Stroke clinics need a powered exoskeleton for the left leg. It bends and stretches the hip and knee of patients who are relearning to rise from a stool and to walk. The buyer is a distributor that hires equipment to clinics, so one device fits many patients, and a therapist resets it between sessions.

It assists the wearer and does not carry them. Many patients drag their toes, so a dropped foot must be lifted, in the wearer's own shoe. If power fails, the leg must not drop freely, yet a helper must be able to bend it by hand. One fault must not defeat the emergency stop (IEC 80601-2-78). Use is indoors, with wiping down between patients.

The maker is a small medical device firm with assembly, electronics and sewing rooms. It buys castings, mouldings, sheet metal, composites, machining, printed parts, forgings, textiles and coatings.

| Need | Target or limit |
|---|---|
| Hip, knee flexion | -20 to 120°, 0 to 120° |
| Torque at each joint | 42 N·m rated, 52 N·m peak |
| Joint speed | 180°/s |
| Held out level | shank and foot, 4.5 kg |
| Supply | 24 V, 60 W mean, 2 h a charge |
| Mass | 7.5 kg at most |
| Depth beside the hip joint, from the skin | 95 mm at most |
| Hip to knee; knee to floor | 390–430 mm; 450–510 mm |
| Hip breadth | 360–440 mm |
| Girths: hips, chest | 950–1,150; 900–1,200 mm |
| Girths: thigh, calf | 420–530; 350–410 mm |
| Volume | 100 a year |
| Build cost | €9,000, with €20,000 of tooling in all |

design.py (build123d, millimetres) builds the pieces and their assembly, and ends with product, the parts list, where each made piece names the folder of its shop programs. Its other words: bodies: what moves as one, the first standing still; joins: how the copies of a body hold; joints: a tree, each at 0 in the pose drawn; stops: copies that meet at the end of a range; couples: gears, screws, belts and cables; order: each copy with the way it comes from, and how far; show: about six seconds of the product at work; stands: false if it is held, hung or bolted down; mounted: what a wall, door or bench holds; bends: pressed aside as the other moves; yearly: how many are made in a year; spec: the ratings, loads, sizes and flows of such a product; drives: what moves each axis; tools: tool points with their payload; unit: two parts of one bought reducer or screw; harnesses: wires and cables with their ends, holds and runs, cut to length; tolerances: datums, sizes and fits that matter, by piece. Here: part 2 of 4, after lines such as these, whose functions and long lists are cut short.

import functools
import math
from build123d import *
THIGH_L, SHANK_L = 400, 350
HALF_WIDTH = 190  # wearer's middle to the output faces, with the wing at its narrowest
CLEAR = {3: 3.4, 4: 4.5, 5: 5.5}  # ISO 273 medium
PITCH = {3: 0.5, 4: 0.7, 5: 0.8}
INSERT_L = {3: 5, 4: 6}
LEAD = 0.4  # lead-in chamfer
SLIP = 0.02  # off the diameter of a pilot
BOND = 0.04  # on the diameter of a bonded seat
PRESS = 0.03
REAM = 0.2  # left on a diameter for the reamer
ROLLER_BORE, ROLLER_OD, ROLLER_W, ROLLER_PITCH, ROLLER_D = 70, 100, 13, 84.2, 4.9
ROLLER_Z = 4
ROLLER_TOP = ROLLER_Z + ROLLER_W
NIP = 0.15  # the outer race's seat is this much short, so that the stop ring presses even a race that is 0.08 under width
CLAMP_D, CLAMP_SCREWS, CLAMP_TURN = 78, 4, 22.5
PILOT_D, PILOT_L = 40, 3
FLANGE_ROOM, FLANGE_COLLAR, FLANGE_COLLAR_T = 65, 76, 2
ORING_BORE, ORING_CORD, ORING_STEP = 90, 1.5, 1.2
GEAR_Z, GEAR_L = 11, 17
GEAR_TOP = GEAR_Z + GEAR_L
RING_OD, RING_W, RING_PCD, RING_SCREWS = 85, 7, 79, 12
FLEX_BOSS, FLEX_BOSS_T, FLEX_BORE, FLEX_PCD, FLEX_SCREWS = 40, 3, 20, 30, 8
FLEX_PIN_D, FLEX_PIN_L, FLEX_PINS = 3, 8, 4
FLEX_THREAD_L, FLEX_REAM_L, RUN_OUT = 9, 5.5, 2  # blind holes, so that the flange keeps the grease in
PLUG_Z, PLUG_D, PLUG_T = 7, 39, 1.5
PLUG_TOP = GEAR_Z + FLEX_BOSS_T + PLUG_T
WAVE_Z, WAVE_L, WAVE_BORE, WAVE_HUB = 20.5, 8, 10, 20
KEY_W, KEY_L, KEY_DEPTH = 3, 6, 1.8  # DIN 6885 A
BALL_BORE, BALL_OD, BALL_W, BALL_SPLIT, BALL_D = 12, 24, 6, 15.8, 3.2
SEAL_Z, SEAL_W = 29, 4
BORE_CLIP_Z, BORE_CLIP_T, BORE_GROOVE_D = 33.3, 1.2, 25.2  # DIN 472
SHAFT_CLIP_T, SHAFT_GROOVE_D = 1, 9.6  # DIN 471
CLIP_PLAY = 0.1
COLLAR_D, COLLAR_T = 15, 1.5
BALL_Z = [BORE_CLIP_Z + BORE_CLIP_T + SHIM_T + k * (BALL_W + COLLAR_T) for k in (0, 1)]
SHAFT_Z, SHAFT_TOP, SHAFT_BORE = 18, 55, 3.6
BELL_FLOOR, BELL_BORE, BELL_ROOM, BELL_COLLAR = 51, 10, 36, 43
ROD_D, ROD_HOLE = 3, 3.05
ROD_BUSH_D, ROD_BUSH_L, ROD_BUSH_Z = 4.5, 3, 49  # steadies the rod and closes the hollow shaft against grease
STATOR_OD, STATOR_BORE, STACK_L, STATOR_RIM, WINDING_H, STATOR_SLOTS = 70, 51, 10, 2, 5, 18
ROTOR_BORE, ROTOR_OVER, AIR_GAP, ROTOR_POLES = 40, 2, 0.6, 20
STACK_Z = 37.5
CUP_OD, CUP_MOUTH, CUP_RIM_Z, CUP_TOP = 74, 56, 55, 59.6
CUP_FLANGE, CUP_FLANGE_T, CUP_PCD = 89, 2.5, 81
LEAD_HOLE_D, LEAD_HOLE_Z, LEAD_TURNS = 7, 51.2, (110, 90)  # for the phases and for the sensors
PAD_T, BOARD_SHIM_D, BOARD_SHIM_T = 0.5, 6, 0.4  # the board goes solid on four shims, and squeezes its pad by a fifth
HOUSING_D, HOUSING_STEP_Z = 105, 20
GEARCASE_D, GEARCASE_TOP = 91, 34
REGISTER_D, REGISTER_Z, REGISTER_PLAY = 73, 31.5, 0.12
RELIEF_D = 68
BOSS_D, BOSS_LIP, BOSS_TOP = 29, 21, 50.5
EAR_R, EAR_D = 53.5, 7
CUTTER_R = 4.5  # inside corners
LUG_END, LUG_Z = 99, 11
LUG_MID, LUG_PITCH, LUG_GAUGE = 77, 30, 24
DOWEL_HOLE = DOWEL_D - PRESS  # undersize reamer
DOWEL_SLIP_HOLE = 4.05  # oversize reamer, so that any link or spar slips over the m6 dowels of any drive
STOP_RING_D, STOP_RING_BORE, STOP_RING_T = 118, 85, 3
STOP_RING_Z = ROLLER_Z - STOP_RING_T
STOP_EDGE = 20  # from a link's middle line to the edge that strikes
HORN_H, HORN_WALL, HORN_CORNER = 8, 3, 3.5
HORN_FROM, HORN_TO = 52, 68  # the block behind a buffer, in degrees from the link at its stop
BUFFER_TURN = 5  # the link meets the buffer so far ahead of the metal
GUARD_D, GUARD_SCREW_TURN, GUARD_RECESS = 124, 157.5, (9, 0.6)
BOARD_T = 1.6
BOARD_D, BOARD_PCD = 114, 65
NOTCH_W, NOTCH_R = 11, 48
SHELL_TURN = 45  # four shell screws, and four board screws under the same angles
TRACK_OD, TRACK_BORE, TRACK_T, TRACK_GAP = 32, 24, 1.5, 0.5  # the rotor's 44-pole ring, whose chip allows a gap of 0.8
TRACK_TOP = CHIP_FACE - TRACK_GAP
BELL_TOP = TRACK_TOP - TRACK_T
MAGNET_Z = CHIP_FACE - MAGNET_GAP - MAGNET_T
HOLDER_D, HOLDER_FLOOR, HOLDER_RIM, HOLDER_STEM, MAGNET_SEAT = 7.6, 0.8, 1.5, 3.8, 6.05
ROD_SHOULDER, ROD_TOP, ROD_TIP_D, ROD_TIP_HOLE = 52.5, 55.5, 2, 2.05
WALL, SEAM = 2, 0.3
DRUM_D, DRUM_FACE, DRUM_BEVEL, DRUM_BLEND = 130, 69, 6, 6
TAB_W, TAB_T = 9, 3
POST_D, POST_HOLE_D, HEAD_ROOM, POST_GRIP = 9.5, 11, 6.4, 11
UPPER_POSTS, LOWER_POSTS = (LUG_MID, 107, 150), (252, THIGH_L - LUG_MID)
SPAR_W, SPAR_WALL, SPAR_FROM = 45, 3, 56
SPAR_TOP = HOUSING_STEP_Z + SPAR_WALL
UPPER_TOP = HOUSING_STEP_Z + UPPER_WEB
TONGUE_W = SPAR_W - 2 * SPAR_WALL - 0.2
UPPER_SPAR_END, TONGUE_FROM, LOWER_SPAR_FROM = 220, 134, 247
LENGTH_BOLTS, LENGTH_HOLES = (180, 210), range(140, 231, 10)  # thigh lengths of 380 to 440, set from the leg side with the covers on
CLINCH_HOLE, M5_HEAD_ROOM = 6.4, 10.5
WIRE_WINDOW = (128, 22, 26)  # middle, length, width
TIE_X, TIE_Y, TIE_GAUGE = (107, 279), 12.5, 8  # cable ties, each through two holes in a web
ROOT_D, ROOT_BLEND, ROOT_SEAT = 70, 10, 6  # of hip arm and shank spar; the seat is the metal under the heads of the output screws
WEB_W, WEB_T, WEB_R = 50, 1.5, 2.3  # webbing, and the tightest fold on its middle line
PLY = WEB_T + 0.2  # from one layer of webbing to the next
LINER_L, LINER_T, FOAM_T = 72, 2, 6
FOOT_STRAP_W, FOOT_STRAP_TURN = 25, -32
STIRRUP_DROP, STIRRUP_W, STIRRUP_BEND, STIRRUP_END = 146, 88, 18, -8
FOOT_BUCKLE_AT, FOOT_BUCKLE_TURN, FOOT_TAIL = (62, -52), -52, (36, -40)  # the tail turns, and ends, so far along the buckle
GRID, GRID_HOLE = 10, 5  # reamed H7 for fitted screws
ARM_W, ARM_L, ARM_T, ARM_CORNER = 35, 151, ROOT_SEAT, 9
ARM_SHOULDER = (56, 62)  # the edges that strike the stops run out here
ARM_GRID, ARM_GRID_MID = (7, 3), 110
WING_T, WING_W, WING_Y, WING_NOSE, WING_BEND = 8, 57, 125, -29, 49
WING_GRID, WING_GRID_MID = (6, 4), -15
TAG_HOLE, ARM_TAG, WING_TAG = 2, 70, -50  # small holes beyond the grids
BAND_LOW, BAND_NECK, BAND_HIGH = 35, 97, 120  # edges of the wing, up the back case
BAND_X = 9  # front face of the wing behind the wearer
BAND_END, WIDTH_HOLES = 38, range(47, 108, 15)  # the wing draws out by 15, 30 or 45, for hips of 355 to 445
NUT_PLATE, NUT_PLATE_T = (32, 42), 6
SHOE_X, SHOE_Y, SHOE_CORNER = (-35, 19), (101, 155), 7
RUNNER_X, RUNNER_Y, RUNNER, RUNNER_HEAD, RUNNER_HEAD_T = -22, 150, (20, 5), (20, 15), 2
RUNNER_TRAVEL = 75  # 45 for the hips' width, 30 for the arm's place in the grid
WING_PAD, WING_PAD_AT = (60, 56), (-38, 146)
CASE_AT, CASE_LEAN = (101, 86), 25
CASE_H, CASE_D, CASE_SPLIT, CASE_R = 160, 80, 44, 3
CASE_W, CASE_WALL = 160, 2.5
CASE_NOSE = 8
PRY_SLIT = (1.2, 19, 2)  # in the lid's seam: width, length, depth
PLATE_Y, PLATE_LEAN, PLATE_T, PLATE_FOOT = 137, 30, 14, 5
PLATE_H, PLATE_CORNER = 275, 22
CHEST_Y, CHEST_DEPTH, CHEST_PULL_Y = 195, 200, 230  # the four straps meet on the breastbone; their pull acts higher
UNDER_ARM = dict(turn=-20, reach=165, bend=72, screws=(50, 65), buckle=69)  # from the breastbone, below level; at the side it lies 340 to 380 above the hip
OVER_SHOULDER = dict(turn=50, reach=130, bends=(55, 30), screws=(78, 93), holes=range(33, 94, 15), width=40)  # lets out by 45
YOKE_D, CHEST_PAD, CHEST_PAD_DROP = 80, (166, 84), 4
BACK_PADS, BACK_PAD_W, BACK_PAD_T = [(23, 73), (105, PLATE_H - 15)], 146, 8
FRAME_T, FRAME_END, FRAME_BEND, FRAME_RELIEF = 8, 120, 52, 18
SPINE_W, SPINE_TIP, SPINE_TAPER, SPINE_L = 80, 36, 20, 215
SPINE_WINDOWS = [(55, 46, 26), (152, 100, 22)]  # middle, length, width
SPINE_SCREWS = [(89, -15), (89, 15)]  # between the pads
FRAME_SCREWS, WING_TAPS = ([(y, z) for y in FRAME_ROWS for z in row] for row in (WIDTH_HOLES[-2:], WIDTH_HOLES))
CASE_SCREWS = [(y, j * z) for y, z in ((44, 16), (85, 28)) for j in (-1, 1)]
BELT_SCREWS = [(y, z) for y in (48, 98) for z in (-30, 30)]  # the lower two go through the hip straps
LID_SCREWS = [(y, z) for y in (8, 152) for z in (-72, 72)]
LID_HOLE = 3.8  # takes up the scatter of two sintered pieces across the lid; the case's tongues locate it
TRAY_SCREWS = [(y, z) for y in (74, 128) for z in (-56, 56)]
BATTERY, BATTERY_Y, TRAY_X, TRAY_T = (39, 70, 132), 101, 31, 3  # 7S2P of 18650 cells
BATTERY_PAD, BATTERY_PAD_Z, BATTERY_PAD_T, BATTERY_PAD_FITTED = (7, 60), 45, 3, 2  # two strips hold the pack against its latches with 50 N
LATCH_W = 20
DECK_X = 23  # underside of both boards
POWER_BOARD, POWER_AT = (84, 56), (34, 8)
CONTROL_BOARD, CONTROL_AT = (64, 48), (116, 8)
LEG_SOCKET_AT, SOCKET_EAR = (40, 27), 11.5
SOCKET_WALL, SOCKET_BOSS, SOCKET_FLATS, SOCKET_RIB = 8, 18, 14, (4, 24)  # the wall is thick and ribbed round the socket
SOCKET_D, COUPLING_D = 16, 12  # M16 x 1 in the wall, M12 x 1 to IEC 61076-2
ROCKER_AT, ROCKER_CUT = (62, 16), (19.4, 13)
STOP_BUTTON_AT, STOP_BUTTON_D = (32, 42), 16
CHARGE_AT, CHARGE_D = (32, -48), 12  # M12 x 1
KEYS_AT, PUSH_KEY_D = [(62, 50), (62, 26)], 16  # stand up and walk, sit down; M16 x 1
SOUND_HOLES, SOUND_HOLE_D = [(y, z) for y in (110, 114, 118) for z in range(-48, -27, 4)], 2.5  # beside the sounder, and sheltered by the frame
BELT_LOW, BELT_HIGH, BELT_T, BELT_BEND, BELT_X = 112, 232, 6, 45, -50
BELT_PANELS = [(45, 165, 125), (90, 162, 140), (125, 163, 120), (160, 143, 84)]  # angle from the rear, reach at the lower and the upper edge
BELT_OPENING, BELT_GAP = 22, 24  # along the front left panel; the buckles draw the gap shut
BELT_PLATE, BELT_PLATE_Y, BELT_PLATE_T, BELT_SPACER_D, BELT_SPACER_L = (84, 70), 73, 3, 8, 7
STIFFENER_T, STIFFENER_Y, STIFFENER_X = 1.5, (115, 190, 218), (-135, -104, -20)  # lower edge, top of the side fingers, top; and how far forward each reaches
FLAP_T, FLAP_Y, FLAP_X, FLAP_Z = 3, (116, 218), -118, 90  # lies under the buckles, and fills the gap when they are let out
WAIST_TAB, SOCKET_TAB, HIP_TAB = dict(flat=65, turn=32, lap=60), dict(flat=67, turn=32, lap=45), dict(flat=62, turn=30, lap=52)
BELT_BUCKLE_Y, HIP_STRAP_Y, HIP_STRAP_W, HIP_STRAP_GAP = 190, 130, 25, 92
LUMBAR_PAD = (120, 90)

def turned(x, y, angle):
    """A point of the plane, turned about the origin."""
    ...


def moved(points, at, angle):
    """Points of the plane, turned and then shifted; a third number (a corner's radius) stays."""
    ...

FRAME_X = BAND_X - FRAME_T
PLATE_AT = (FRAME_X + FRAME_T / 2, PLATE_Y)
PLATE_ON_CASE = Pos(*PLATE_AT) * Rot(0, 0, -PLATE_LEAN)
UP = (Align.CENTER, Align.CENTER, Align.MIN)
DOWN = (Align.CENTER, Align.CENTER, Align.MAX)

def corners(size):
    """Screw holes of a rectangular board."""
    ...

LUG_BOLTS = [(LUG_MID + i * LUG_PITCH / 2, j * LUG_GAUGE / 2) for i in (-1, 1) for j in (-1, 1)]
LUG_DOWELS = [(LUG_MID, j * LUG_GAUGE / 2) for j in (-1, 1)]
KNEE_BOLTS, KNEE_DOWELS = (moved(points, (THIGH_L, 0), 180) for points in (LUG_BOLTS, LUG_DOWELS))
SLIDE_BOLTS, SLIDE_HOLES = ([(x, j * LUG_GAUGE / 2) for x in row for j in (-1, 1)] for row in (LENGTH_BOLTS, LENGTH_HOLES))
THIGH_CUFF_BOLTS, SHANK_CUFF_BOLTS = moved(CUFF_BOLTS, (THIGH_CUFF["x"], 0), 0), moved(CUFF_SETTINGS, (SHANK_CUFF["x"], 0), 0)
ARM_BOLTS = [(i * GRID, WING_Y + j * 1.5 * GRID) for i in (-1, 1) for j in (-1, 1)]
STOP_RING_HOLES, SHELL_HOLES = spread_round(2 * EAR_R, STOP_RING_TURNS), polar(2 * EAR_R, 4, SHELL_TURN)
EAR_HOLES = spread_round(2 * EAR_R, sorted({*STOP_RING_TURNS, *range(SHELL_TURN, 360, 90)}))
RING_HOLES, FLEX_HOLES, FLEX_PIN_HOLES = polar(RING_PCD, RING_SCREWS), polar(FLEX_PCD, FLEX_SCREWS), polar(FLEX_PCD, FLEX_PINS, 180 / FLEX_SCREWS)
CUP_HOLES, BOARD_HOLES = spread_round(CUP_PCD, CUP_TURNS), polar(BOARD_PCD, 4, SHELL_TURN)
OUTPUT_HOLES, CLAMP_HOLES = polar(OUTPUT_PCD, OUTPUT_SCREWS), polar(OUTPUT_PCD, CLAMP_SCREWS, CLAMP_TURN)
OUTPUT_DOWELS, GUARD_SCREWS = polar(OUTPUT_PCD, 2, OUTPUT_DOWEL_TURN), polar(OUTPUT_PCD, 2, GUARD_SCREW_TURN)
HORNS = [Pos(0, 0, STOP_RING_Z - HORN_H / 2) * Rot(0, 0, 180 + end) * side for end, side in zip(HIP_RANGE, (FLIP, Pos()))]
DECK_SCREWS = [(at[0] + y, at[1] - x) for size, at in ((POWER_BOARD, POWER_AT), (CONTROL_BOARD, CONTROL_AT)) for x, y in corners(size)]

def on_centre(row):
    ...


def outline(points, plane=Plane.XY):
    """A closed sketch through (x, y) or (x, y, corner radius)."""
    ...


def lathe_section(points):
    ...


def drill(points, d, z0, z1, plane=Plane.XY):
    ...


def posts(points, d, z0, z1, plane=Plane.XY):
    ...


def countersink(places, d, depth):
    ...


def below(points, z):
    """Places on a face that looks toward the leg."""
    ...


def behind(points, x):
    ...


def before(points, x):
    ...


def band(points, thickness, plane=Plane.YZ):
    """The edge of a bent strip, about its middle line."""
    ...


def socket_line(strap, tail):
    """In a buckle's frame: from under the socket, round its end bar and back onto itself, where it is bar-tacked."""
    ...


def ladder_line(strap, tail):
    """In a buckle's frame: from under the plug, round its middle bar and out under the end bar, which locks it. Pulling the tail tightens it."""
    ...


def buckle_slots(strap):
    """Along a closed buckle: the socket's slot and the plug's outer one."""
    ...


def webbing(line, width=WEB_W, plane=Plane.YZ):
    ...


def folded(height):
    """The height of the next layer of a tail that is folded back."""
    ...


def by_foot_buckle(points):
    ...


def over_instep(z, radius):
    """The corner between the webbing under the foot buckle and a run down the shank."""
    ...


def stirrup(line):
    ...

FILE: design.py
def make_foot_strap():
    """An elastic stirrup under the arch, against foot drop. Its ladder lock sets it for knee heights of 445 to 520.
    Drawn 40 shorter than the foot's way round, it lifts with about 2.5 N m, where foot and shoe weigh with 1."""
    *ladder, (turn, low) = ladder_line(FOOT_STRAP_W, FOOT_TAIL[0] - buckle_slots(FOOT_STRAP_W)[1])
    tail = [(turn, low, WEB_R), (turn, folded(ladder[1][1]), 6), (FOOT_TAIL[1], folded(ladder[1][1]))]
    sole = [(STIRRUP_DROP, z, STIRRUP_BEND) for z in (-WEB_T / 2, -STIRRUP_W)]
    return stirrup([(STIRRUP_END, -WEB_T / 2), *sole, over_instep(-STIRRUP_W, STIRRUP_BEND), *by_foot_buckle(ladder + tail)])


def make_foot_buckle_link():
    """Shares the foot strap's screws, and crosses the instep to the buckle's socket."""
    z = -1.5 * WEB_T
    return stirrup([(STIRRUP_END, z), over_instep(z, 6), *by_foot_buckle(socket_line(FOOT_STRAP_W, 24))])


# Hip arm, pelvic wing and back
# With both drives stalled the frame bears 300 MPa at most and the wing 260, notches included, where 7075 yields at 460; the steel arm
# bears 110 between its holes, and up to 235 more sideways. Walking, which reverses the load with each stride, takes two fifths of that at most.

def grid(middle, counts):
    return [(middle[0] + GRID * (i - (counts[0] - 1) / 2), middle[1] + GRID * (j - (counts[1] - 1) / 2)) for i in range(counts[0]) for j in range(counts[1])]


def root_holes(thickness):
    """Where a link sits on a drive's output: the pilot centres it, the dowels clock it, and the screws' grip carries the torque."""
    drill([(0, 0)], PILOT_D, -thickness, 0)
    drill(OUTPUT_HOLES, CLEAR[4], -thickness, 0)
    drill(OUTPUT_DOWELS, DOWEL_SLIP_HOLE, -thickness, 0)
    drill(GUARD_SCREWS, 3, -thickness, 0)


def make_hip_arm():
    edge = [(0, STOP_EDGE), (ARM_SHOULDER[0], STOP_EDGE), (ARM_SHOULDER[1], ARM_W / 2, 20), (ARM_L, ARM_W / 2, ARM_CORNER)]
    with BuildPart() as arm:
        with BuildSketch() as plan:
            Circle(ROOT_D / 2)
            add(outline(edge + [(x, -y, *rest) for x, y, *rest in edge[::-1]]))
            fillet(plan.vertices().filter_by_position(Axis.X, 1, ROOT_D / 2 - 1), ROOT_BLEND)
        extrude(amount=-ARM_T)
        root_holes(ARM_T)
        drill(ARM_HOLES, GRID_HOLE, -ARM_T, 0)
        drill([(ARM_TAG, 0)], TAG_HOLE, -ARM_T, 0)
    return arm.part


def make_nut_plate():
    """Takes the hip arm's four screws behind the wing, and moves with them through the grid."""
    with BuildPart() as plate:
        with BuildSketch():
            with Locations((0, WING_Y)):
                RectangleRounded(*NUT_PLATE, 4)
        extrude(amount=NUT_PLATE_T)
        drill(ARM_BOLTS, 4, 0, NUT_PLATE_T)
    return plate.part


WING_FACE = HALF_WIDTH - ARM_T


def on_case(points):
    """Points of the pelvis frame, in that of the back case."""
    return moved(moved(points, (-CASE_AT[0], -CASE_AT[1]), 0), (0, 0), -CASE_LEAN)


ARM_HOLES = grid((ARM_GRID_MID, 0), ARM_GRID)
WING_HOLES, WING_TAG_HOLE = on_case(grid((WING_GRID_MID, WING_Y), WING_GRID)), on_case([(WING_TAG, WING_Y)])


def make_pelvic_wing():
    """In the frame of the back case."""
    axis_x, axis_z, slope = BAND_X - WING_BEND, WING_FACE - WING_T - WING_BEND, math.tan(math.radians(CASE_LEAN))
    nose, high, low = on_case([(WING_NOSE, WING_Y + j * WING_W / 2) for j in (0, 1, -1)])
    with BuildPart() as wing:
        with BuildSketch(Plane.XZ.offset(-BAND_LOW)):  # the bend round the pelvis
            with Locations((axis_x, axis_z)):
                Circle(WING_BEND + WING_T)
                Circle(WING_BEND, mode=Mode.SUBTRACT)
                Rectangle(2 * WING_BEND, 2 * WING_BEND, align=Align.MIN, mode=Mode.INTERSECT)
        extrude(amount=BAND_LOW - BAND_HIGH - 5)
        for angle in range(-10, 101, 10):  # its upper edge climbs toward the back
            share = min(max(angle / 90, 0), 1)
            edge = BAND_HIGH - (BAND_HIGH - BAND_NECK) * (1 - share) ** 3 * (1 + 3 * share)
            with BuildSketch(Plane(Pos(axis_x, 0, axis_z) * Rot(0, angle - 90, 0))):
                with Locations((WING_BEND + WING_T / 2, edge)):
                    Rectangle(3 * WING_T, 40, align=(Align.CENTER, Align.MIN))
        loft(mode=Mode.SUBTRACT)
        with BuildSketch(Plane.XY.offset(WING_FACE)):
            add(outline([high, (high[0] + (high[1] - BAND_NECK) / slope, BAND_NECK, 30), (axis_x, BAND_NECK), (axis_x, BAND_LOW), (low[0] + (low[1] - BAND_LOW) / slope, BAND_LOW, 40), low]))
            with Locations(nose):
                Circle(WING_W / 2)
        extrude(amount=-WING_T)
        extrude(outline([(BAND_LOW, axis_z), (BAND_LOW, BAND_END, 6), (BAND_HIGH, BAND_END, 6), (BAND_HIGH, axis_z)], Plane.YZ.offset(BAND_X)), amount=WING_T)
        drill(WING_HOLES, GRID_HOLE, WING_FACE - WING_T, WING_FACE)
        drill(WING_TAG_HOLE, TAG_HOLE, WING_FACE - WING_T, WING_FACE)
        drill(WING_TAPS, 5, BAND_X, BAND_X + WING_T, Plane.YZ)
    return wing.part


def spine_edge(side, grow=0.0):
    """One edge of the frame's spine, up the back plate."""
    return [(y, side * (width / 2 + grow)) for y, width in ((0, SPINE_W), (SPINE_TAPER, SPINE_W), (SPINE_L, SPINE_TIP))]


def make_back_frame():
    spine = [(PLATE_AT[0], BAND_HIGH), (*PLATE_AT, FRAME_BEND), *moved([(0, SPINE_TAPER)], PLATE_AT, -PLATE_LEAN)]
    upper, half = Plane(PLATE_ON_CASE * Location(Plane.YZ)), SPINE_W / 2
    (_, left, left_tip), (_, right, right_tip) = spine_edge(1), spine_edge(-1)
    with BuildPart() as frame:
        extrude(band(spine, FRAME_T, Plane.XY), amount=half, both=True)
        extrude(outline([left, (*left_tip, 8), (*right_tip, 8), right], upper), amount=FRAME_T / 2, both=True)
        with BuildSketch(Plane.YZ.offset(FRAME_X)):
            add(outline([(BAND_LOW, -half, 6), (BAND_HIGH, -half), (BAND_HIGH, FRAME_END, 6), (BAND_LOW, FRAME_END, 6)]))
            with Locations((BAND_HIGH, half + FRAME_RELIEF)):  # a wide relief at the spine's root
                Circle(FRAME_RELIEF, mode=Mode.SUBTRACT)
        extrude(amount=FRAME_T)
        countersink(before(FRAME_SCREWS, FRAME_X), 5, FRAME_T)
        countersink(before(CASE_SCREWS, FRAME_X), 4, FRAME_T)
        drill(BELT_SCREWS, 4, FRAME_X, BAND_X, Plane.YZ)
        drill(SPINE_SCREWS, 4, -FRAME_T, FRAME_T, upper)
        with BuildSketch(upper):
            for middle, length, width in SPINE_WINDOWS:
                with Locations((middle, 0)):
                    SlotOverall(length, width)
        extrude(amount=FRAME_T, both=True, mode=Mode.SUBTRACT)
    return frame.part


def make_back_plate():
    half, foot = PLATE_T / 2, PLATE_FOOT
    with BuildPart() as plate:
        extrude(outline([(foot, -CASE_W / 2), (PLATE_H, -CASE_W / 2, PLATE_CORNER), (PLATE_H, CASE_W / 2, PLATE_CORNER), (foot, CASE_W / 2)], Plane.YZ), amount=half, both=True)
        fillet([e for f in plate.faces().filter_by(Axis.X) for e in f.edges() if e.center().Y > foot + 1], CASE_R)
        with Locations((0, foot, 0)):  # the frame's spine slides in from below
            Box(PLATE_T, SPINE_TAPER, SPINE_W + 2 * SEAM, mode=Mode.SUBTRACT)
        extrude(outline(moved(spine_edge(1, SEAM) + spine_edge(-1, SEAM)[::-1], (1, 0), 0), Plane.YZ.offset(-FRAME_T / 2)), amount=FRAME_T + 2 * SEAM, mode=Mode.SUBTRACT)
        with BuildSketch(Plane.YZ):  # hollow beside it
            for side in (-1, 1):
                rim, top, edge = side * (CASE_W / 2 - 2 * WALL), PLATE_H - 2 * WALL, spine_edge(side, CASE_WALL)
                add(outline([*edge, (SPINE_L + 2 * WALL, edge[-1][1]), (SPINE_L + SPINE_TAPER, side * WALL), (top, side * WALL), (top, rim, PLATE_CORNER - 2 * WALL), (0, rim)]))
            with Locations(*CHEST_SCREWS):
                Circle(POST_D / 2 + 1, mode=Mode.SUBTRACT)
        extrude(amount=half - WALL, both=True, mode=Mode.SUBTRACT)
        drill(CHEST_SCREWS, 4, half - INSERT_L[3] - 2, half, Plane.YZ)
        countersink(before(SPINE_SCREWS, -half), 4, half)
    return plate.part


# The harness holds the back plate to the trunk while the hip drive extends the thigh
# Two straps go over the shoulders and two under the arms. Its frame lies on the breastbone, with x to the wearer's left and z forward.

CHEST_STRAPS, SHOULDER_STRAPS = ([Rot(0, 0, 90 + side * (strap["turn"] - 90)) for side in (1, -1)] for strap in (UNDER_ARM, OVER_SHOULDER))
CHEST_SCREWS = [(CHEST_Y + y, side * z) for strap in (UNDER_ARM, OVER_SHOULDER) for side in (1, -1) for z, y in moved(on_centre(strap["screws"]), (0, 0), strap["turn"])]


def make_chest_strap():
    """From the back plate round one side to a ladder lock, and its tail back again. The two let out by 400, for chests of 850 to 1250."""
    reach, bend, buckle, screws = (UNDER_ARM[size] for size in ("reach", "bend", "buckle", "screws"))
    *ladder, (_, tail) = moved(ladder_line(HIP_STRAP_W, 1), (buckle, 0), 0)
    side = [(screws[0] - 12, -CHEST_DEPTH), (reach, -CHEST_DEPTH, bend), (reach, -WEB_T / 2, bend)]
    with BuildPart() as strap:
        extrude(band([*side, *ladder, (reach + PLY, tail, bend + PLY), (reach + PLY, -CHEST_DEPTH - PLY, bend + PLY), (reach - bend - 2, -CHEST_DEPTH - PLY)], WEB_T, Plane.XZ), amount=HIP_STRAP_W / 2, both=True)
        drill(on_centre(screws), CLEAR[3], -CHEST_DEPTH - WEB_T, WEB_T - CHEST_DEPTH)
    return strap.part


def make_shoulder_yoke():
    """A bib with both shoulder straps, and a tab that is sewn round each buckle's socket."""
    reach, bends, holes = (OVER_SHOULDER[size] for size in ("reach", "bends", "holes"))
    shoulder = [(0, -WEB_T / 2), (reach, -WEB_T / 2, bends[0]), (reach, -CHEST_DEPTH, bends[1]), (holes[0] - 8, -CHEST_DEPTH)]
    tab = [(0, -WEB_T / 2), *moved(socket_line(HIP_STRAP_W, 30), (UNDER_ARM["buckle"], 0), 0)]
    with BuildPart() as yoke:
        Cylinder(YOKE_D / 2, WEB_T, align=DOWN)
        for over, under in zip(SHOULDER_STRAPS, CHEST_STRAPS):
            extrude(band(shoulder, WEB_T, Plane(over * Location(Plane.XZ))), amount=OVER_SHOULDER["width"] / 2, both=True)
            extrude(band(tab, WEB_T, Plane(under * Location(Plane.XZ))), amount=HIP_STRAP_W / 2, both=True)
            drill(on_centre(holes), CLEAR[3], -CHEST_DEPTH - WEB_T, WEB_T - CHEST_DEPTH, Plane(over))
    return yoke.part


def flat_pad(size, corner):
    with BuildPart() as pad:
        with BuildSketch():
            RectangleRounded(*size, corner)
        extrude(amount=FOAM_T)
    return pad.part


def make_chest_pad():
    return flat_pad(CHEST_PAD, 20)


def back_pad(low, high, corner):
    half = BACK_PAD_W / 2
    with BuildPart() as pad:
        extrude(outline([(-half, low, 8), (half, low, 8), (half, high, corner), (-half, high, corner)]), amount=BACK_PAD_T)
    return pad.part


def make_lower_back_pad():
    return back_pad(*BACK_PADS[0], 8)


def make_upper_back_pad():
    return back_pad(*BACK_PADS[1], 15)


def make_lumbar_pad():
    with BuildPart() as pad:
        with BuildSketch():
            with Locations((0, (BAND_LOW + BAND_HIGH) / 2)):
                RectangleRounded(*LUMBAR_PAD, 15)
        extrude(amount=BACK_PAD_T)
        drill([(z, y) for y, z in BELT_SCREWS], 12, 0, BACK_PAD_T)
    return pad.part


def plate_back(x, inset=0.0):
    """The point at depth x on the back plate's rear face, or inset behind it."""
    lean = math.radians(PLATE_LEAN)
    return x, PLATE_Y + (x - PLATE_AT[0] - (PLATE_T / 2 + inset) / math.cos(lean)) / math.tan(lean)


def socket_flats(centre, z, play):
    """The leg socket's thread has two flats, so that it can't turn in the wall."""
    with BuildSketch(Plane.XY.offset(z)) as flats:
        with Locations(centre):
            Circle((SOCKET_D + play) / 2)
            Rectangle(SOCKET_FLATS + play, 2 * SOCKET_D, mode=Mode.INTERSECT)
    return flats.sketch


def make_back_case():
    w, seat, nose, half = CASE_WALL, BAND_X + WING_T + SEAM, CASE_NOSE, CASE_W / 2
    side = [(0, 0, 5), (CASE_SPLIT, 0), (CASE_SPLIT, CASE_H + 1), plate_back(33), plate_back(nose), (nose, BAND_HIGH + 1), (seat, BAND_HIGH + 1), (seat, BAND_LOW - 1), (nose, BAND_LOW - 1), (nose, 22), (0, 15)]
    room = [(w, w, 2.5), (CASE_SPLIT, w), (CASE_SPLIT, CASE_H - w), plate_back(33.5, w), plate_back(seat + w, w), (seat + w, BAND_LOW - 1 - w), (nose + w, BAND_LOW - 1 - w), (nose + w, 21), (w, 14)]
    with BuildPart() as case:
        extrude(outline(side), amount=half, both=True)
        fillet([e for f in case.faces().filter_by(Axis.Z) for e in f.edges() if e.center().Y < 11], CASE_R)
        with BuildPart(mode=Mode.SUBTRACT):
            extrude(outline(room), amount=half - w, both=True)
            drill(LID_SCREWS, 12, 0, CASE_SPLIT, Plane.YZ)
            drill([(y + math.copysign(4, y - CASE_H / 2), z + math.copysign(4, z)) for y, z in LID_SCREWS], 8, 0, CASE_SPLIT, Plane.YZ)
            drill(TRAY_SCREWS, POST_D, 0, TRAY_X, Plane.YZ)
            drill(DECK_SCREWS, 7.5, 0, DECK_X, Plane.YZ)
            with Locations((0, LEG_SOCKET_AT[1] + SOCKET_BOSS, half)):  # a thick wall and a rib lead a pull on the leg cable into floor and corner post
                for size in ((LEG_SOCKET_AT[1] + SOCKET_BOSS, SOCKET_WALL), SOCKET_RIB):
                    Box(CASE_SPLIT, *size, align=(Align.MIN, Align.MAX, Align.MAX), mode=Mode.SUBTRACT)
        with BuildSketch(Plane.XY.offset(half - SOCKET_WALL)):  # it closes round the socket under the lid's wall
            with Locations(LEG_SOCKET_AT):
                Circle(SOCKET_BOSS)
            Rectangle(2 * CASE_D, 2 * (LID_SCREWS[0][0] + 6 + SEAM), mode=Mode.SUBTRACT)
        extrude(amount=SOCKET_WALL - w - SEAM)
        with Locations(*[(CASE_SPLIT, BATTERY_Y, j * (half - w - 1)) for j in (-1, 1)]):  # tongues that locate the lid
            Box(6, 60, 2 - 2 * SEAM)
            Box(5, 60, 2, align=(Align.MAX, Align.CENTER, Align.CENTER))
        with Locations((BAND_X + 1, BAND_HIGH, 0)):  # way for the frame's spine
            Box(10, 30, SPINE_W + 2, align=(Align.MAX, Align.MIN, Align.CENTER), mode=Mode.SUBTRACT)
        posts(CASE_SCREWS, 12, BAND_X, seat, Plane.YZ)  # the case stands on the frame, and leaves the wing free to slide
        drill(SOUND_HOLES, SOUND_HOLE_D, seat, seat + w, Plane.YZ)
        posts([LEG_SOCKET_AT], 2 * SOCKET_EAR, half - SOCKET_WALL, half)
        extrude(socket_flats(LEG_SOCKET_AT, half, SEAM), amount=-SOCKET_WALL, mode=Mode.SUBTRACT)
        drill([LEG_SOCKET_AT], 2 * (SOCKET_BOSS - SOCKET_RIB[0]) - 1, half - SOCKET_RIB[1], half - SOCKET_WALL)
        drill([STOP_BUTTON_AT], STOP_BUTTON_D + SEAM, -half, w - half)
        drill([STOP_BUTTON_AT], STOP_BUTTON_D + 6, STOP_PANEL - half, w - half)
        drill([CHARGE_AT], CHARGE_D + SEAM, -w, 0, Plane.XZ)
        drill(LID_SCREWS, 4, CASE_SPLIT - 7, CASE_SPLIT, Plane.YZ)
        drill(TRAY_SCREWS, 4, TRAY_X - 7, TRAY_X, Plane.YZ)
        drill(DECK_SCREWS, 4, DECK_X - 6, DECK_X, Plane.YZ)
        drill(CASE_SCREWS, 5, BAND_X, seat, Plane.YZ)
    return case.part


def make_case_lid():
    w, depth = CASE_WALL, CASE_D - CASE_SPLIT
    with BuildPart() as lid:
        with Locations((CASE_SPLIT, CASE_H / 2, 0)):
            Box(depth, CASE_H, CASE_W, align=(Align.MIN, Align.CENTER, Align.CENTER))
        fillet([e for e in lid.edges() if e.center().X > CASE_SPLIT + 1], CASE_R)
        with Locations((CASE_SPLIT, CASE_H / 2, 0)):
            Box(depth - w, CASE_H - 2 * w, CASE_W - 2 * w, align=(Align.MIN, Align.CENTER, Align.CENTER), mode=Mode.SUBTRACT)
        with BuildSketch(Plane.YZ.offset(CASE_SPLIT)):
            with Locations(*LID_SCREWS):
                RectangleRounded(12, 12, 1)
        extrude(amount=depth - w)
        drill(LID_SCREWS, LID_HOLE, CASE_SPLIT, CASE_D, Plane.YZ)
        drill(LID_SCREWS, HEAD_ROOM, CASE_SPLIT + TAB_T, CASE_D, Plane.YZ)
        drill([LEG_SOCKET_AT], 2 * (SOCKET_EAR + SEAM), CASE_W / 2 - w, CASE_W / 2)
        with Locations((ROCKER_AT[0], CASE_H, ROCKER_AT[1])):
            Box(ROCKER_CUT[1], 2 * w, ROCKER_CUT[0], mode=Mode.SUBTRACT)
        with Locations((CASE_SPLIT, CASE_H, CASE_W / 2)):
            Box(*PRY_SLIT, align=(Align.MIN, Align.MAX, Align.MAX), mode=Mode.SUBTRACT)
        drill(KEYS_AT, PUSH_KEY_D + SEAM, -CASE_W / 2, w - CASE_W / 2)
    return lid.part


def make_battery_tray():
    """In the frame of the back case; two latches reach over the pack's ends, and a thumb pushes each aside by its tab."""
    deep, high, wide = BATTERY
    floor, end = TRAY_X + TRAY_T, wide / 2 + SEAM
    top = floor + BATTERY_PAD_FITTED + deep
    with BuildPart() as tray:
        with BuildSketch(Plane.YZ.offset(TRAY_X)):
            with Locations((BATTERY_Y, 0)):
                RectangleRounded(high + 2 * (SEAM + WALL), 2 * (end + WALL), 3)
        extrude(amount=TRAY_T + 8)
        with Locations((floor, BATTERY_Y, 0)):
            Box(deep, high + 2 * SEAM, 2 * end, align=(Align.MIN, Align.CENTER, Align.CENTER), mode=Mode.SUBTRACT)
        tab = [(top - 4, end + WALL), (top - 2, end + 7), (top + 2, end + 7), (top + 2, end + 9), (top - 3, end + 9), (top - 8, end + WALL)]
        latch = [(top, end), (top, end - 1.7), (top + 0.4, end - 1.7), (top + 2.2, end), (top + 2.2, end + WALL), *tab, (TRAY_X, end + 2 * WALL), (TRAY_X, end)]
        for side in (-1, 1):
            extrude(outline([(x, side * z) for x, z in latch], Plane.XZ.offset(-BATTERY_Y)), amount=LATCH_W / 2, both=True)
        countersink(behind(TRAY_SCREWS, floor), 3, TRAY_T)
    return tray.part


def make_battery_pad():
    with BuildPart() as pad:
        with BuildSketch():
            RectangleRounded(*BATTERY_PAD, 2)
        extrude(amount=BATTERY_PAD_T)
    return pad.part


# Waist belt

def belt_panel(angle, low, high):
    """The outer face of one panel: x along the belt, z outward, origin on the lower edge."""
    out, along = Vector(1, 0, 0).rotate(Axis.Y, -angle), Vector(0, 0, -1).rotate(Axis.Y, -angle)
    return Plane(out * low + Vector(0, BELT_LOW, 0), along, out * (BELT_HIGH - BELT_LOW) + Vector(0, low - high, 0))


def belt_front(y):
    """The place where the belt opens, at height y."""
    panel = belt_panel(*BELT_PANELS[-1])
    return Location(panel) * Pos(BELT_OPENING, (y - BELT_LOW) / panel.y_dir.Y, 0)


BELT_REAR = Plane(Pos(CASE_AT[0] - BELT_X, CASE_AT[1]) * Rot(0, 0, CASE_LEAN) * Location(Plane.YZ))
BELT_FACE = FRAME_X - WEB_T - STIFFENER_T  # hip straps and stiffener lie between frame and belt


def belt_side(x, y):
    """A place on the belt's left side, so far behind and above the hip axis."""
    panel = belt_panel(*BELT_PANELS[1])
    return Location(panel) * Pos(x - BELT_X, (y - BELT_LOW) / panel.y_dir.Y, 0)


@functools.cache
def waist(grow, front):
    """The faces round the belt, moved outward by grow, and the two front panels by front."""
    panels = [belt_panel(side * angle, low, high).offset(grow if angle < BELT_PANELS[-1][0] else front) for angle, low, high in BELT_PANELS for side in (-1, 1)]
    with BuildPart() as body:
        with Locations((0, (BELT_LOW + BELT_HIGH) / 2, 0)):
            Box(3 * HALF_WIDTH, BELT_HIGH - BELT_LOW, 3 * HALF_WIDTH)
        for panel in [BELT_REAR.offset(BELT_FACE + grow), *panels]:
            split(bisect_by=panel, keep=Keep.BOTTOM)
        fillet(body.edges().filter_by_position(Axis.Y, BELT_LOW + 1, BELT_HIGH - 1), BELT_BEND + grow)
    return body.faces().filter_by_position(Axis.Y, BELT_LOW + 1, BELT_HIGH - 1)


def girdle(region, thickness, grow=0.0, front=0.0):
    """A layer round the waist, as far as it lies in the region."""
    patches = [face & region for face in waist(grow, front)]
    add(Solid.thicken(Shell([face for patch in patches if patch for face in patch.faces()]), thickness))


def belt_zone(low, high, gap):
    """All between two heights, but for a gap at the buckles."""
    with BuildPart() as zone:
        with Locations((0, (low + high) / 2, 0)):
            Box(3 * HALF_WIDTH, high - low, 3 * HALF_WIDTH)
        with Locations(belt_front((low + high) / 2)):
            Box(gap, 2 * (high - low), 4 * BELT_T, mode=Mode.SUBTRACT)
    return zone.part


def belt_holes():
    drill(BELT_SCREWS, BELT_SPACER_D, BELT_FACE - BELT_T - 1, BAND_X, BELT_REAR)


def make_waist_belt():
    with BuildPart() as belt:
        girdle(belt_zone(BELT_LOW - 1, BELT_HIGH + 1, BELT_GAP), -BELT_T)
        belt_holes()
    return belt.part


def make_belt_flap():
    with BuildPart() as zone:
        with Locations((FLAP_X - BELT_X, FLAP_Y[0], FLAP_Z)):
            Box(HALF_WIDTH, FLAP_Y[1] - FLAP_Y[0], 2 * HALF_WIDTH, align=(Align.MAX, Align.MIN, Align.MAX))
    with BuildPart() as flap:
        girdle(zone.part, -FLAP_T, -BELT_T, -BELT_T)
    return flap.part


def make_belt_stiffener():
    """Sewn on the belt round the back and both sides. It springs open with the belt, and the wing shoe's runner buttons into the slot in its left finger."""
    (low, finger, high), (toe, tip, panel) = STIFFENER_Y, (x - BELT_X for x in STIFFENER_X)
    with BuildPart() as zone:
        extrude(outline([(HALF_WIDTH, low), (HALF_WIDTH, high), (panel, high, 10), (panel, finger, 10), (tip, finger, 10), (toe, low, 10)]), amount=HALF_WIDTH, both=True)
        with BuildSketch():
            with Locations((RUNNER_X - BELT_X - RUNNER_TRAVEL / 2, RUNNER_Y)):
                SlotOverall(RUNNER[0] + RUNNER_TRAVEL + LEAD, RUNNER[1] + LEAD)
        extrude(amount=HALF_WIDTH, mode=Mode.SUBTRACT)
    with BuildPart() as stiffener:
        girdle(zone.part, STIFFENER_T)
        belt_holes()
    return stiffener.part


def make_wing_shoe():
    """Covers nut plate and screw ends, and ties the wing to the belt: its runner carries weight and lift into the stiffener, and slides there as the frame is set."""
    seat, back = Plane(belt_side(RUNNER_X, RUNNER_Y)), WING_FACE - WING_T
    with BuildPart() as shoe:
        with BuildSketch(Plane.XY.offset(back)):
            with Locations((sum(SHOE_X) / 2 - BELT_X, sum(SHOE_Y) / 2)):
                RectangleRounded(SHOE_X[1] - SHOE_X[0], SHOE_Y[1] - SHOE_Y[0], SHOE_CORNER)
        extrude(amount=-WING_W)
        split(bisect_by=seat.offset(STIFFENER_T))
        with Locations(belt_side(0, HIP_STRAP_Y + HIP_STRAP_W / 2)):  # the hip strap passes under it
            Box(2 * WING_W, WING_W, STIFFENER_T + WEB_T, align=(Align.CENTER, Align.MAX, Align.MIN), mode=Mode.SUBTRACT)
        with BuildSketch(seat.offset(-SEAM)):
            RectangleRounded(*RUNNER_HEAD, 4)
        extrude(amount=-RUNNER_HEAD_T)
        fillet(shoe.faces().filter_by(seat).sort_by(Axis(seat.origin, seat.z_dir))[0].edges(), 1.5)
        with BuildSketch(seat.offset(-SEAM)):
            SlotOverall(*RUNNER)
        extrude(amount=SEAM + STIFFENER_T)
        with BuildSketch(Plane.XY.offset(back)):
            with Locations((-BELT_X, WING_Y)):
                RectangleRounded(NUT_PLATE[0] + SEAM, NUT_PLATE[1] + SEAM, 4)
        extrude(amount=-NUT_PLATE_T, mode=Mode.SUBTRACT)
        drill(moved(ARM_BOLTS, (-BELT_X, 0), 0), GRID_HOLE, back - NUT_PLATE_T - 1, back)
    return shoe.part


def make_wing_pad():
    """Inside the belt, behind the wing shoe."""
    return flat_pad(WING_PAD, 12)


def make_belt_plate():
    """Squeezes belt, stiffener and hip straps against the back frame, as far as the spacers let it."""
    with BuildPart() as plate:
        with BuildSketch():
            with Locations((0, BELT_PLATE_Y)):
                RectangleRounded(*BELT_PLATE, 10)
        extrude(amount=BELT_PLATE_T)
        drill([(z, y) for y, z in BELT_SCREWS], CLEAR[4], 0, BELT_PLATE_T)
    return plate.part


def hip_strap(side):
    """From its screw in the back frame, over the stiffener, to the narrow buckle."""
    opening = belt_front(HIP_STRAP_Y).position
    with BuildPart() as zone:
        add(belt_zone(HIP_STRAP_Y - HIP_STRAP_W / 2 + 1, HIP_STRAP_Y + HIP_STRAP_W / 2 - 1, HIP_STRAP_GAP))
        half = [(HALF_WIDTH, side), (0, side), (opening.X, opening.Z), (-HALF_WIDTH, opening.Z), (-HALF_WIDTH, side * HALF_WIDTH), (HALF_WIDTH, side * HALF_WIDTH)]
        extrude(outline(half, Plane.XZ), amount=-BELT_HIGH, mode=Mode.INTERSECT)
    with BuildPart() as strap:
        girdle(zone.part, WEB_T, STIFFENER_T)
        belt_holes()
    return strap.part


def make_right_hip_strap():
    return hip_strap(-1)


def make_left_hip_strap():
    return hip_strap(1)


def round_belt(height, side, flat, turn, lap):
    """In a buckle's frame: a tab's way round the belt's next bend."""
    corner, (run, fall) = flat + (height + WEB_T) * math.tan(math.radians(turn / 2)), turned(lap, 0, -turn)
    return [(side * corner, height, 12 + height), (side * (corner + run), height + fall)]


def long_tail(strap, tab):
    """Through a plug's ladder lock; the spare length lies on the belt in three layers."""
    *ladder, (x, first) = ladder_line(strap, 12)
    second = folded(first)
    (out, turn), (back, fold) = round_belt(first, 1, **tab), round_belt(second, 1, **tab)
    return [*ladder, out, (*turn, WEB_R), (*fold, WEB_R), back, (x, second, WEB_R), (x, folded(second), WEB_R), *round_belt(folded(second), 1, **tab)]


def make_socket_tab():
    *fold, (_, top) = socket_line(WEB_W, 0)
    return webbing([*round_belt(fold[0][1], -1, **SOCKET_TAB)[::-1], *fold, *round_belt(top, -1, **SOCKET_TAB)], WEB_W, Plane.XZ)


def make_plug_tab():
    line = long_tail(WEB_W, WAIST_TAB)
    return webbing([*round_belt(line[0][1], 1, **WAIST_TAB)[::-1], *line], WEB_W, Plane.XZ)

def make_narrow_socket_tab():
    line = socket_line(HIP_STRAP_W, 15)
    return webbing([(line[-1][0], line[0][1]), *line], HIP_STRAP_W, Plane.XZ)


def make_narrow_plug_tab():
    line = long_tail(HIP_STRAP_W, HIP_TAB)
    return webbing([(HIP_STRAP_GAP / 2, line[0][1]), *line], HIP_STRAP_W, Plane.XZ)


# The drive, used at hip and knee

def make_drive_housing():
    face, groove = ROLLER_Z + NIP, BORE_CLIP_Z + BORE_CLIP_T + CLIP_PLAY
    with BuildPart() as housing:
        with BuildSketch(Plane.XY.offset(face)) as ring:
            Circle(HOUSING_D / 2)
            with Locations(*EAR_HOLES):
                Circle(EAR_D / 2)
            fillet([v for v in ring.vertices() if abs(math.hypot(v.X, v.Y) - HOUSING_D / 2) < 0.01], CUTTER_R)
        extrude(amount=HOUSING_STEP_Z - face)
        with BuildSketch(Plane.XY.offset(LUG_Z)) as lug:
            Circle(HOUSING_D / 2)
            RectangleRounded(LUG_END, TONGUE_W, 6, align=(Align.MIN, Align.CENTER))
            fillet([v for v in lug.vertices() if abs(math.hypot(v.X, v.Y) - HOUSING_D / 2) < 0.01], CUTTER_R)
        extrude(amount=HOUSING_STEP_Z - LUG_Z)
        revolve(lathe_section([(0, HOUSING_STEP_Z), (GEARCASE_D / 2, HOUSING_STEP_Z), (GEARCASE_D / 2, GEARCASE_TOP), (REGISTER_D / 2, GEARCASE_TOP, LEAD), (REGISTER_D / 2, REGISTER_Z),
                               (BOSS_D / 2, REGISTER_Z), (BOSS_D / 2, BOSS_TOP), (0, BOSS_TOP)]), Axis.Z)
        gland, step = ORING_BORE / 2 + ORING_CORD, ROLLER_TOP + ORING_STEP
        revolve(lathe_section([(0, face), (ROLLER_OD / 2 + LEAD, face), (ROLLER_OD / 2, face + LEAD), (ROLLER_OD / 2, ROLLER_TOP), (gland, ROLLER_TOP), (gland, step),
                               (RING_OD / 2, step, LEAD), (RING_OD / 2, GEAR_TOP), (RELIEF_D / 2, GEAR_TOP), (RELIEF_D / 2, SEAL_Z), (BALL_OD / 2, SEAL_Z, LEAD),
                               (BALL_OD / 2, BORE_CLIP_Z), (BORE_GROOVE_D / 2, BORE_CLIP_Z), (BORE_GROOVE_D / 2, groove), (BALL_OD / 2, groove),
                               (BALL_OD / 2, BALL_Z[1] + BALL_W), (BOSS_LIP / 2, BALL_Z[1] + BALL_W), (BOSS_LIP / 2, BOSS_TOP), (0, BOSS_TOP)]), Axis.Z, mode=Mode.SUBTRACT)
        drill(EAR_HOLES, 3, face, HOUSING_STEP_Z)
        drill(RING_HOLES + CUP_HOLES, 3, GEAR_TOP, GEARCASE_TOP)
        drill(LUG_BOLTS, 5, LUG_Z, HOUSING_STEP_Z)
        drill(LUG_DOWELS, DOWEL_HOLE, LUG_Z, HOUSING_STEP_Z)
        drill([(LUG_MID, 0)], POST_HOLE_D, LUG_Z, HOUSING_STEP_Z)
    return housing.part


# Sections of the turned pieces: outside and inside, each from the leg side outward
# The clamp ring goes solid on the flange, which so takes the screws' preload; its seat is faced 0.02 short of the measured inner race
FLANGE_FACE, FLANGE_TOP = ROLLER_Z, ROLLER_TOP + FLANGE_COLLAR_T
FLANGE_OUT = [((PILOT_D - SLIP) / 2, -PILOT_L, LEAD), ((PILOT_D - SLIP) / 2, FLANGE_FACE), (ROLLER_BORE / 2, FLANGE_FACE, LEAD), (ROLLER_BORE / 2, ROLLER_TOP),
              (FLANGE_COLLAR / 2, ROLLER_TOP), (FLANGE_COLLAR / 2, FLANGE_TOP, LEAD)]
FLANGE_IN = [(0, -PILOT_L), (0, PLUG_Z - LEAD), (FLEX_BORE / 2, PLUG_Z - LEAD), (FLEX_BORE / 2, GEAR_Z, LEAD), (FLANGE_ROOM / 2, GEAR_Z), (FLANGE_ROOM / 2, FLANGE_TOP, LEAD)]
CLAMP_OUT = [(CLAMP_D / 2, 0, LEAD), (CLAMP_D / 2, ROLLER_Z, LEAD)]
CLAMP_IN = [(PILOT_D / 2 + 0.1, 0, LEAD), (PILOT_D / 2 + 0.1, ROLLER_Z, LEAD)]
PLUG_OUT = [((FLEX_BORE - SLIP) / 2, PLUG_Z, LEAD), ((FLEX_BORE - SLIP) / 2, PLUG_TOP - PLUG_T), (PLUG_D / 2, PLUG_TOP - PLUG_T), (PLUG_D / 2, PLUG_TOP, LEAD)]
PLUG_IN = [(ROD_HOLE / 2, PLUG_Z), (ROD_HOLE / 2, PLUG_TOP)]
ROD_OUT = [(ROD_D / 2, PLUG_Z, 0.3), (ROD_D / 2, ROD_SHOULDER), (ROD_TIP_D / 2, ROD_SHOULDER), (ROD_TIP_D / 2, ROD_TOP, 0.3)]
ROD_IN = [(0, PLUG_Z), (0, ROD_TOP)]
HOLDER_TOP = MAGNET_Z + HOLDER_RIM
HOLDER_OUT = [(HOLDER_STEM / 2, ROD_SHOULDER, 0.3), (HOLDER_STEM / 2, MAGNET_Z - HOLDER_FLOOR), (HOLDER_D / 2, MAGNET_Z - HOLDER_FLOOR), (HOLDER_D / 2, HOLDER_TOP)]
HOLDER_IN = [(ROD_TIP_HOLE / 2, ROD_SHOULDER), (ROD_TIP_HOLE / 2, MAGNET_Z), (MAGNET_SEAT / 2, MAGNET_Z), (MAGNET_SEAT / 2, HOLDER_TOP)]
SHAFT_OUT = [((WAVE_BORE - SLIP) / 2, SHAFT_Z, LEAD), ((WAVE_BORE - SLIP) / 2, WAVE_Z + WAVE_L), (BALL_BORE / 2, WAVE_Z + WAVE_L, 0.3), (BALL_BORE / 2, BALL_Z[0] + BALL_W), (COLLAR_D / 2, BALL_Z[0] + BALL_W),
             (COLLAR_D / 2, BALL_Z[1]), (BALL_BORE / 2, BALL_Z[1]), (BALL_BORE / 2, BELL_FLOOR, 0.3), ((BELL_BORE + PRESS) / 2, BELL_FLOOR), ((BELL_BORE + PRESS) / 2, SHAFT_TOP, LEAD)]
ROD_BUSH_FLOOR = ROD_BUSH_Z - 1
SHAFT_IN = [(d / 2, z) for d, *ends in ((SHAFT_BORE, SHAFT_Z, ROD_BUSH_FLOOR), (ROD_BUSH_D - REAM, ROD_BUSH_FLOOR, ROD_BUSH_Z), (ROD_BUSH_D, ROD_BUSH_Z, SHAFT_TOP)) for z in ends]
ROTOR_Z, ROTOR_TOP = STACK_Z - ROTOR_OVER, STACK_Z + STACK_L + ROTOR_OVER
BELL_OUT = [((ROTOR_BORE - BOND) / 2, ROTOR_Z, LEAD), ((ROTOR_BORE - BOND) / 2, ROTOR_TOP), (BELL_COLLAR / 2, ROTOR_TOP), (BELL_COLLAR / 2, BELL_TOP, 4), ((TRACK_BORE - BOND) / 2, BELL_TOP), ((TRACK_BORE - BOND) / 2, TRACK_TOP, LEAD)]
BELL_IN = [(BELL_ROOM / 2, ROTOR_Z), (BELL_ROOM / 2, BELL_FLOOR), (BELL_BORE / 2, BELL_FLOOR, 0.3), (BELL_BORE / 2, TRACK_TOP)]
CUP_SEAT = GEARCASE_TOP + CUP_FLANGE_T
CUP_OUT = [((REGISTER_D - REGISTER_PLAY) / 2, REGISTER_Z + 0.5, 0.3), ((REGISTER_D - REGISTER_PLAY) / 2, GEARCASE_TOP), (CUP_FLANGE / 2, GEARCASE_TOP), (CUP_FLANGE / 2, CUP_SEAT, LEAD), (CUP_OD / 2, CUP_SEAT), (CUP_OD / 2, CUP_TOP, LEAD)]
CUP_IN = [((STATOR_OD + BOND) / 2, REGISTER_Z + 0.5, 0.3), ((STATOR_OD + BOND) / 2, STACK_Z + STACK_L), ((STATOR_OD - STATOR_RIM) / 2, STACK_Z + STACK_L), ((STATOR_OD - STATOR_RIM) / 2, CUP_RIM_Z),
          (CUP_MOUTH / 2, CUP_RIM_Z), (CUP_MOUTH / 2, CUP_TOP)]
KEY_PLACE = Location(Plane((WAVE_BORE / 2 - KEY_DEPTH, 0, WAVE_Z + WAVE_L / 2), (0, 0, 1), (1, 0, 0)))


def make_output_flange():
    with BuildPart() as flange:
        revolve(lathe_section(FLANGE_OUT + FLANGE_IN[::-1]), Axis.Z)
        for holes, d, core, depth in ((FLEX_HOLES, 4, 4 - PITCH[4], FLEX_THREAD_L), (FLEX_PIN_HOLES, FLEX_PIN_D, FLEX_PIN_D - REAM, FLEX_REAM_L)):
            drill(holes, d, GEAR_Z - depth, GEAR_Z)
            drill(holes, core, GEAR_Z - depth - RUN_OUT, GEAR_Z)
        drill(OUTPUT_HOLES, 4, FLANGE_FACE, GEAR_Z)
        drill(CLAMP_HOLES, 3, FLANGE_FACE, GEAR_Z)
        drill(OUTPUT_DOWELS, DOWEL_HOLE, FLANGE_FACE, GEAR_Z)
    return flange.part


def make_inner_clamp_ring():
    with BuildPart() as ring:
        revolve(lathe_section(CLAMP_OUT + CLAMP_IN[::-1]), Axis.Z)
        drill(OUTPUT_HOLES + OUTPUT_DOWELS, CLEAR[4], 0, ROLLER_Z)  # the link's screws and dowels pass clear
        countersink(below(CLAMP_HOLES, 0), 3, ROLLER_Z)
    return ring.part


def make_flexspline_plug():
    with BuildPart() as plug:
        revolve(lathe_section(PLUG_OUT + PLUG_IN[::-1]), Axis.Z)
        drill(FLEX_HOLES, CLEAR[4], GEAR_Z, PLUG_TOP)
    return plug.part


def make_encoder_rod():
    with BuildPart() as rod:
        revolve(lathe_section(ROD_OUT + ROD_IN[::-1]), Axis.Z)
    return rod.part


def make_magnet_holder():
    with BuildPart() as holder:
        revolve(lathe_section(HOLDER_OUT + HOLDER_IN[::-1]), Axis.Z)
    return holder.part


def make_rotor_shaft():
    with BuildPart() as shaft:
        revolve(lathe_section(SHAFT_OUT + SHAFT_IN[::-1]), Axis.Z)
        with BuildSketch(Plane.XY.offset(WAVE_Z)):
            Circle(WAVE_BORE)
            Circle(SHAFT_GROOVE_D / 2, mode=Mode.SUBTRACT)
        extrude(amount=-SHAFT_CLIP_T - CLIP_PLAY, mode=Mode.SUBTRACT)
        with BuildSketch(Plane(KEY_PLACE)):
            SlotOverall(KEY_L, KEY_W)
        extrude(amount=KEY_DEPTH, mode=Mode.SUBTRACT)
    return shaft.part


def make_rotor_bell():
    with BuildPart() as bell:
        revolve(lathe_section(BELL_OUT + BELL_IN[::-1]), Axis.Z)
    return bell.part


def make_motor_cup():
    with BuildPart() as cup:
        revolve(lathe_section(CUP_OUT + CUP_IN[::-1]), Axis.Z)
        drill(CUP_HOLES, CLEAR[3], GEARCASE_TOP, CUP_SEAT)
        drill(BOARD_HOLES, 3, CUP_RIM_Z, CUP_TOP)
        for angle in LEAD_TURNS:
            drill([(0, LEAD_HOLE_Z)], LEAD_HOLE_D, 0, CUP_OD, Plane.YZ.rotated((0, 0, angle)))
    return cup.part


def stop_sector(outside, lead, end):
    """A part of the stop ring's face, from the edge of a link that is lead degrees short of its stop to the angle end."""
    with BuildSketch() as sector:
        Circle(outside / 2)
        Rectangle(outside, outside, rotation=end, align=(Align.MIN, Align.MAX), mode=Mode.INTERSECT)
        with Locations(Rot(0, 0, -lead) * Pos(0, STOP_EDGE)):
            Rectangle(outside, outside, align=Align.MIN, mode=Mode.INTERSECT)
    return sector.sketch


def buffer_plan():
    with BuildSketch() as plan:
        add(stop_sector(STOP_RING_D - 2 * HORN_WALL, BUFFER_TURN, HORN_FROM))
        fillet(plan.vertices().sort_by(Axis.Y)[-1], HORN_CORNER)
    return plan.sketch


def make_stop_ring():
    """Clamps the outer race. Each of its two horns holds a buffer squarely in the link's way, and ends in the hard stop."""
    with BuildPart() as ring:
        posts([(0, 0)], DRUM_D, STOP_RING_Z, ROLLER_Z)
        for place in HORNS:
            with BuildSketch(Plane(place)):
                add(stop_sector(GUARD_D, 0, HORN_TO))
                add(buffer_plan(), mode=Mode.SUBTRACT)
            extrude(amount=HORN_H / 2, both=True)
        Cylinder(STOP_RING_D / 2, 4 * HORN_H, mode=Mode.INTERSECT)
        Hole(STOP_RING_BORE / 2)
        countersink(below(STOP_RING_HOLES, STOP_RING_Z), 3, STOP_RING_T)
    return ring.part


def make_stop_buffer():
    """Squeezed by 15%, it takes the 7 J of a drive that runs away at full speed and torque, at about 140 N m."""
    with BuildPart() as buffer:
        extrude(buffer_plan(), amount=HORN_H / 2, both=True)
        Hole(STOP_RING_BORE / 2)
    return buffer.part


def make_thermal_pad():
    with BuildPart() as pad:
        Cylinder(CUP_OD / 2, PAD_T, align=UP)
        Hole(CUP_MOUTH / 2)
        drill(BOARD_HOLES, BOARD_SHIM_D, 0, PAD_T)
    return pad.part


def make_drive_board():
    with BuildPart() as board:
        with BuildSketch():
            Circle(BOARD_D / 2)
            with PolarLocations(NOTCH_R, 4, SHELL_TURN):  # the shell's tabs and a driver pass here
                SlotOverall(3 * NOTCH_W, NOTCH_W, align=(Align.MIN, Align.CENTER), mode=Mode.SUBTRACT)
        extrude(amount=BOARD_T)
        drill(BOARD_HOLES, 3.2, 0, BOARD_T)
    return board.part


def plain_board(size):
    with BuildPart() as board:
        with BuildSketch():
            RectangleRounded(*size, 2)
        extrude(amount=BOARD_T)
        drill(corners(size), 3.2, 0, BOARD_T)
    return board.part


def make_power_board():
    return plain_board(POWER_BOARD)


def make_controller_board():
    return plain_board(CONTROL_BOARD)


# Spars

def tie_holes(x, *sides):
    return [(x, side * TIE_Y + j * TIE_GAUGE / 2) for side in sides for j in (-1, 1)]


UPPER_WEB_HOLES = on_centre(UPPER_POSTS) + tie_holes(TIE_X[0], -1, 1)
LOWER_WEB_HOLES = on_centre(LOWER_POSTS) + tie_holes(TIE_X[1], 0)


def make_upper_thigh_spar():
    with BuildPart() as spar:
        with BuildSketch(Plane.YZ.offset(SPAR_FROM)):
            with Locations((0, LUG_Z)):
                Rectangle(SPAR_W, UPPER_TOP - LUG_Z, align=(Align.CENTER, Align.MIN))
                Rectangle(SPAR_W - 2 * SPAR_WALL, HOUSING_STEP_Z - LUG_Z, align=(Align.CENTER, Align.MIN), mode=Mode.SUBTRACT)
        extrude(amount=UPPER_SPAR_END - SPAR_FROM)
        with BuildSketch():
            with Locations((WIRE_WINDOW[0], 0)):
                RectangleRounded(*WIRE_WINDOW[1:], 6)
        extrude(amount=UPPER_TOP, mode=Mode.SUBTRACT)
        drill(LUG_BOLTS, CLEAR[5], 0, UPPER_TOP)
        drill(LUG_BOLTS, M5_HEAD_ROOM, SPAR_TOP, UPPER_TOP)
        drill(SLIDE_BOLTS, CLINCH_HOLE, 0, UPPER_TOP)
        drill(LUG_DOWELS, DOWEL_SLIP_HOLE, 0, UPPER_TOP)
        drill(UPPER_WEB_HOLES, CLEAR[3], 0, UPPER_TOP)
    return spar.part


def make_lower_thigh_spar():
    """Its forked tongue slides in the upper spar; its other end takes the knee housing's lug."""
    end, left = THIGH_L - SPAR_FROM, (Align.MIN, Align.CENTER)
    with BuildPart() as spar:
        with BuildSketch(Plane.XY.offset(LUG_Z)) as plan:
            with Locations((TONGUE_FROM, 0)):
                RectangleRounded(end - TONGUE_FROM, TONGUE_W, 3, align=left)
            add(outline([(LOWER_SPAR_FROM - 6, TONGUE_W / 2), (LOWER_SPAR_FROM, SPAR_W / 2), (end, SPAR_W / 2), (end, -SPAR_W / 2), (LOWER_SPAR_FROM, -SPAR_W / 2), (LOWER_SPAR_FROM - 6, -TONGUE_W / 2)]))
            fillet(plan.vertices().filter_by_position(Axis.X, LOWER_SPAR_FROM - 7, LOWER_SPAR_FROM - 5), CUTTER_R)
            with Locations((UPPER_POSTS[-1] + LENGTH_HOLES[-1] - LENGTH_BOLTS[-1] + POST_HOLE_D / 2, 0)):  # clears a cover's well at the shortest setting
                SlotOverall(THIGH_L, POST_HOLE_D, align=(Align.MAX, Align.CENTER), mode=Mode.SUBTRACT)
            with Locations((THIGH_L - LUG_END - 1, 0)):
                RectangleRounded(LUG_END, SPAR_W - 2 * SPAR_WALL, CUTTER_R, align=left, mode=Mode.SUBTRACT)
            with Locations((TIE_X[1], 0)):
                RectangleRounded(34, 17, CUTTER_R, mode=Mode.SUBTRACT)
        extrude(amount=HOUSING_STEP_Z - LUG_Z)
        with Locations((LOWER_SPAR_FROM, 0, HOUSING_STEP_Z)):
            Box(end - LOWER_SPAR_FROM, SPAR_W, SPAR_WALL, align=(*left, Align.MIN))
        drill(on_centre(LOWER_POSTS[:1]), POST_HOLE_D, 0, HOUSING_STEP_Z)
        drill(THIGH_CUFF_BOLTS, 5, 0, SPAR_TOP)
        drill(SLIDE_HOLES + KNEE_BOLTS, CLEAR[5], 0, SPAR_TOP)
        drill(KNEE_DOWELS, DOWEL_SLIP_HOLE, 0, SPAR_TOP)
        drill(LOWER_WEB_HOLES, CLEAR[3], 0, SPAR_TOP)
    return spar.part
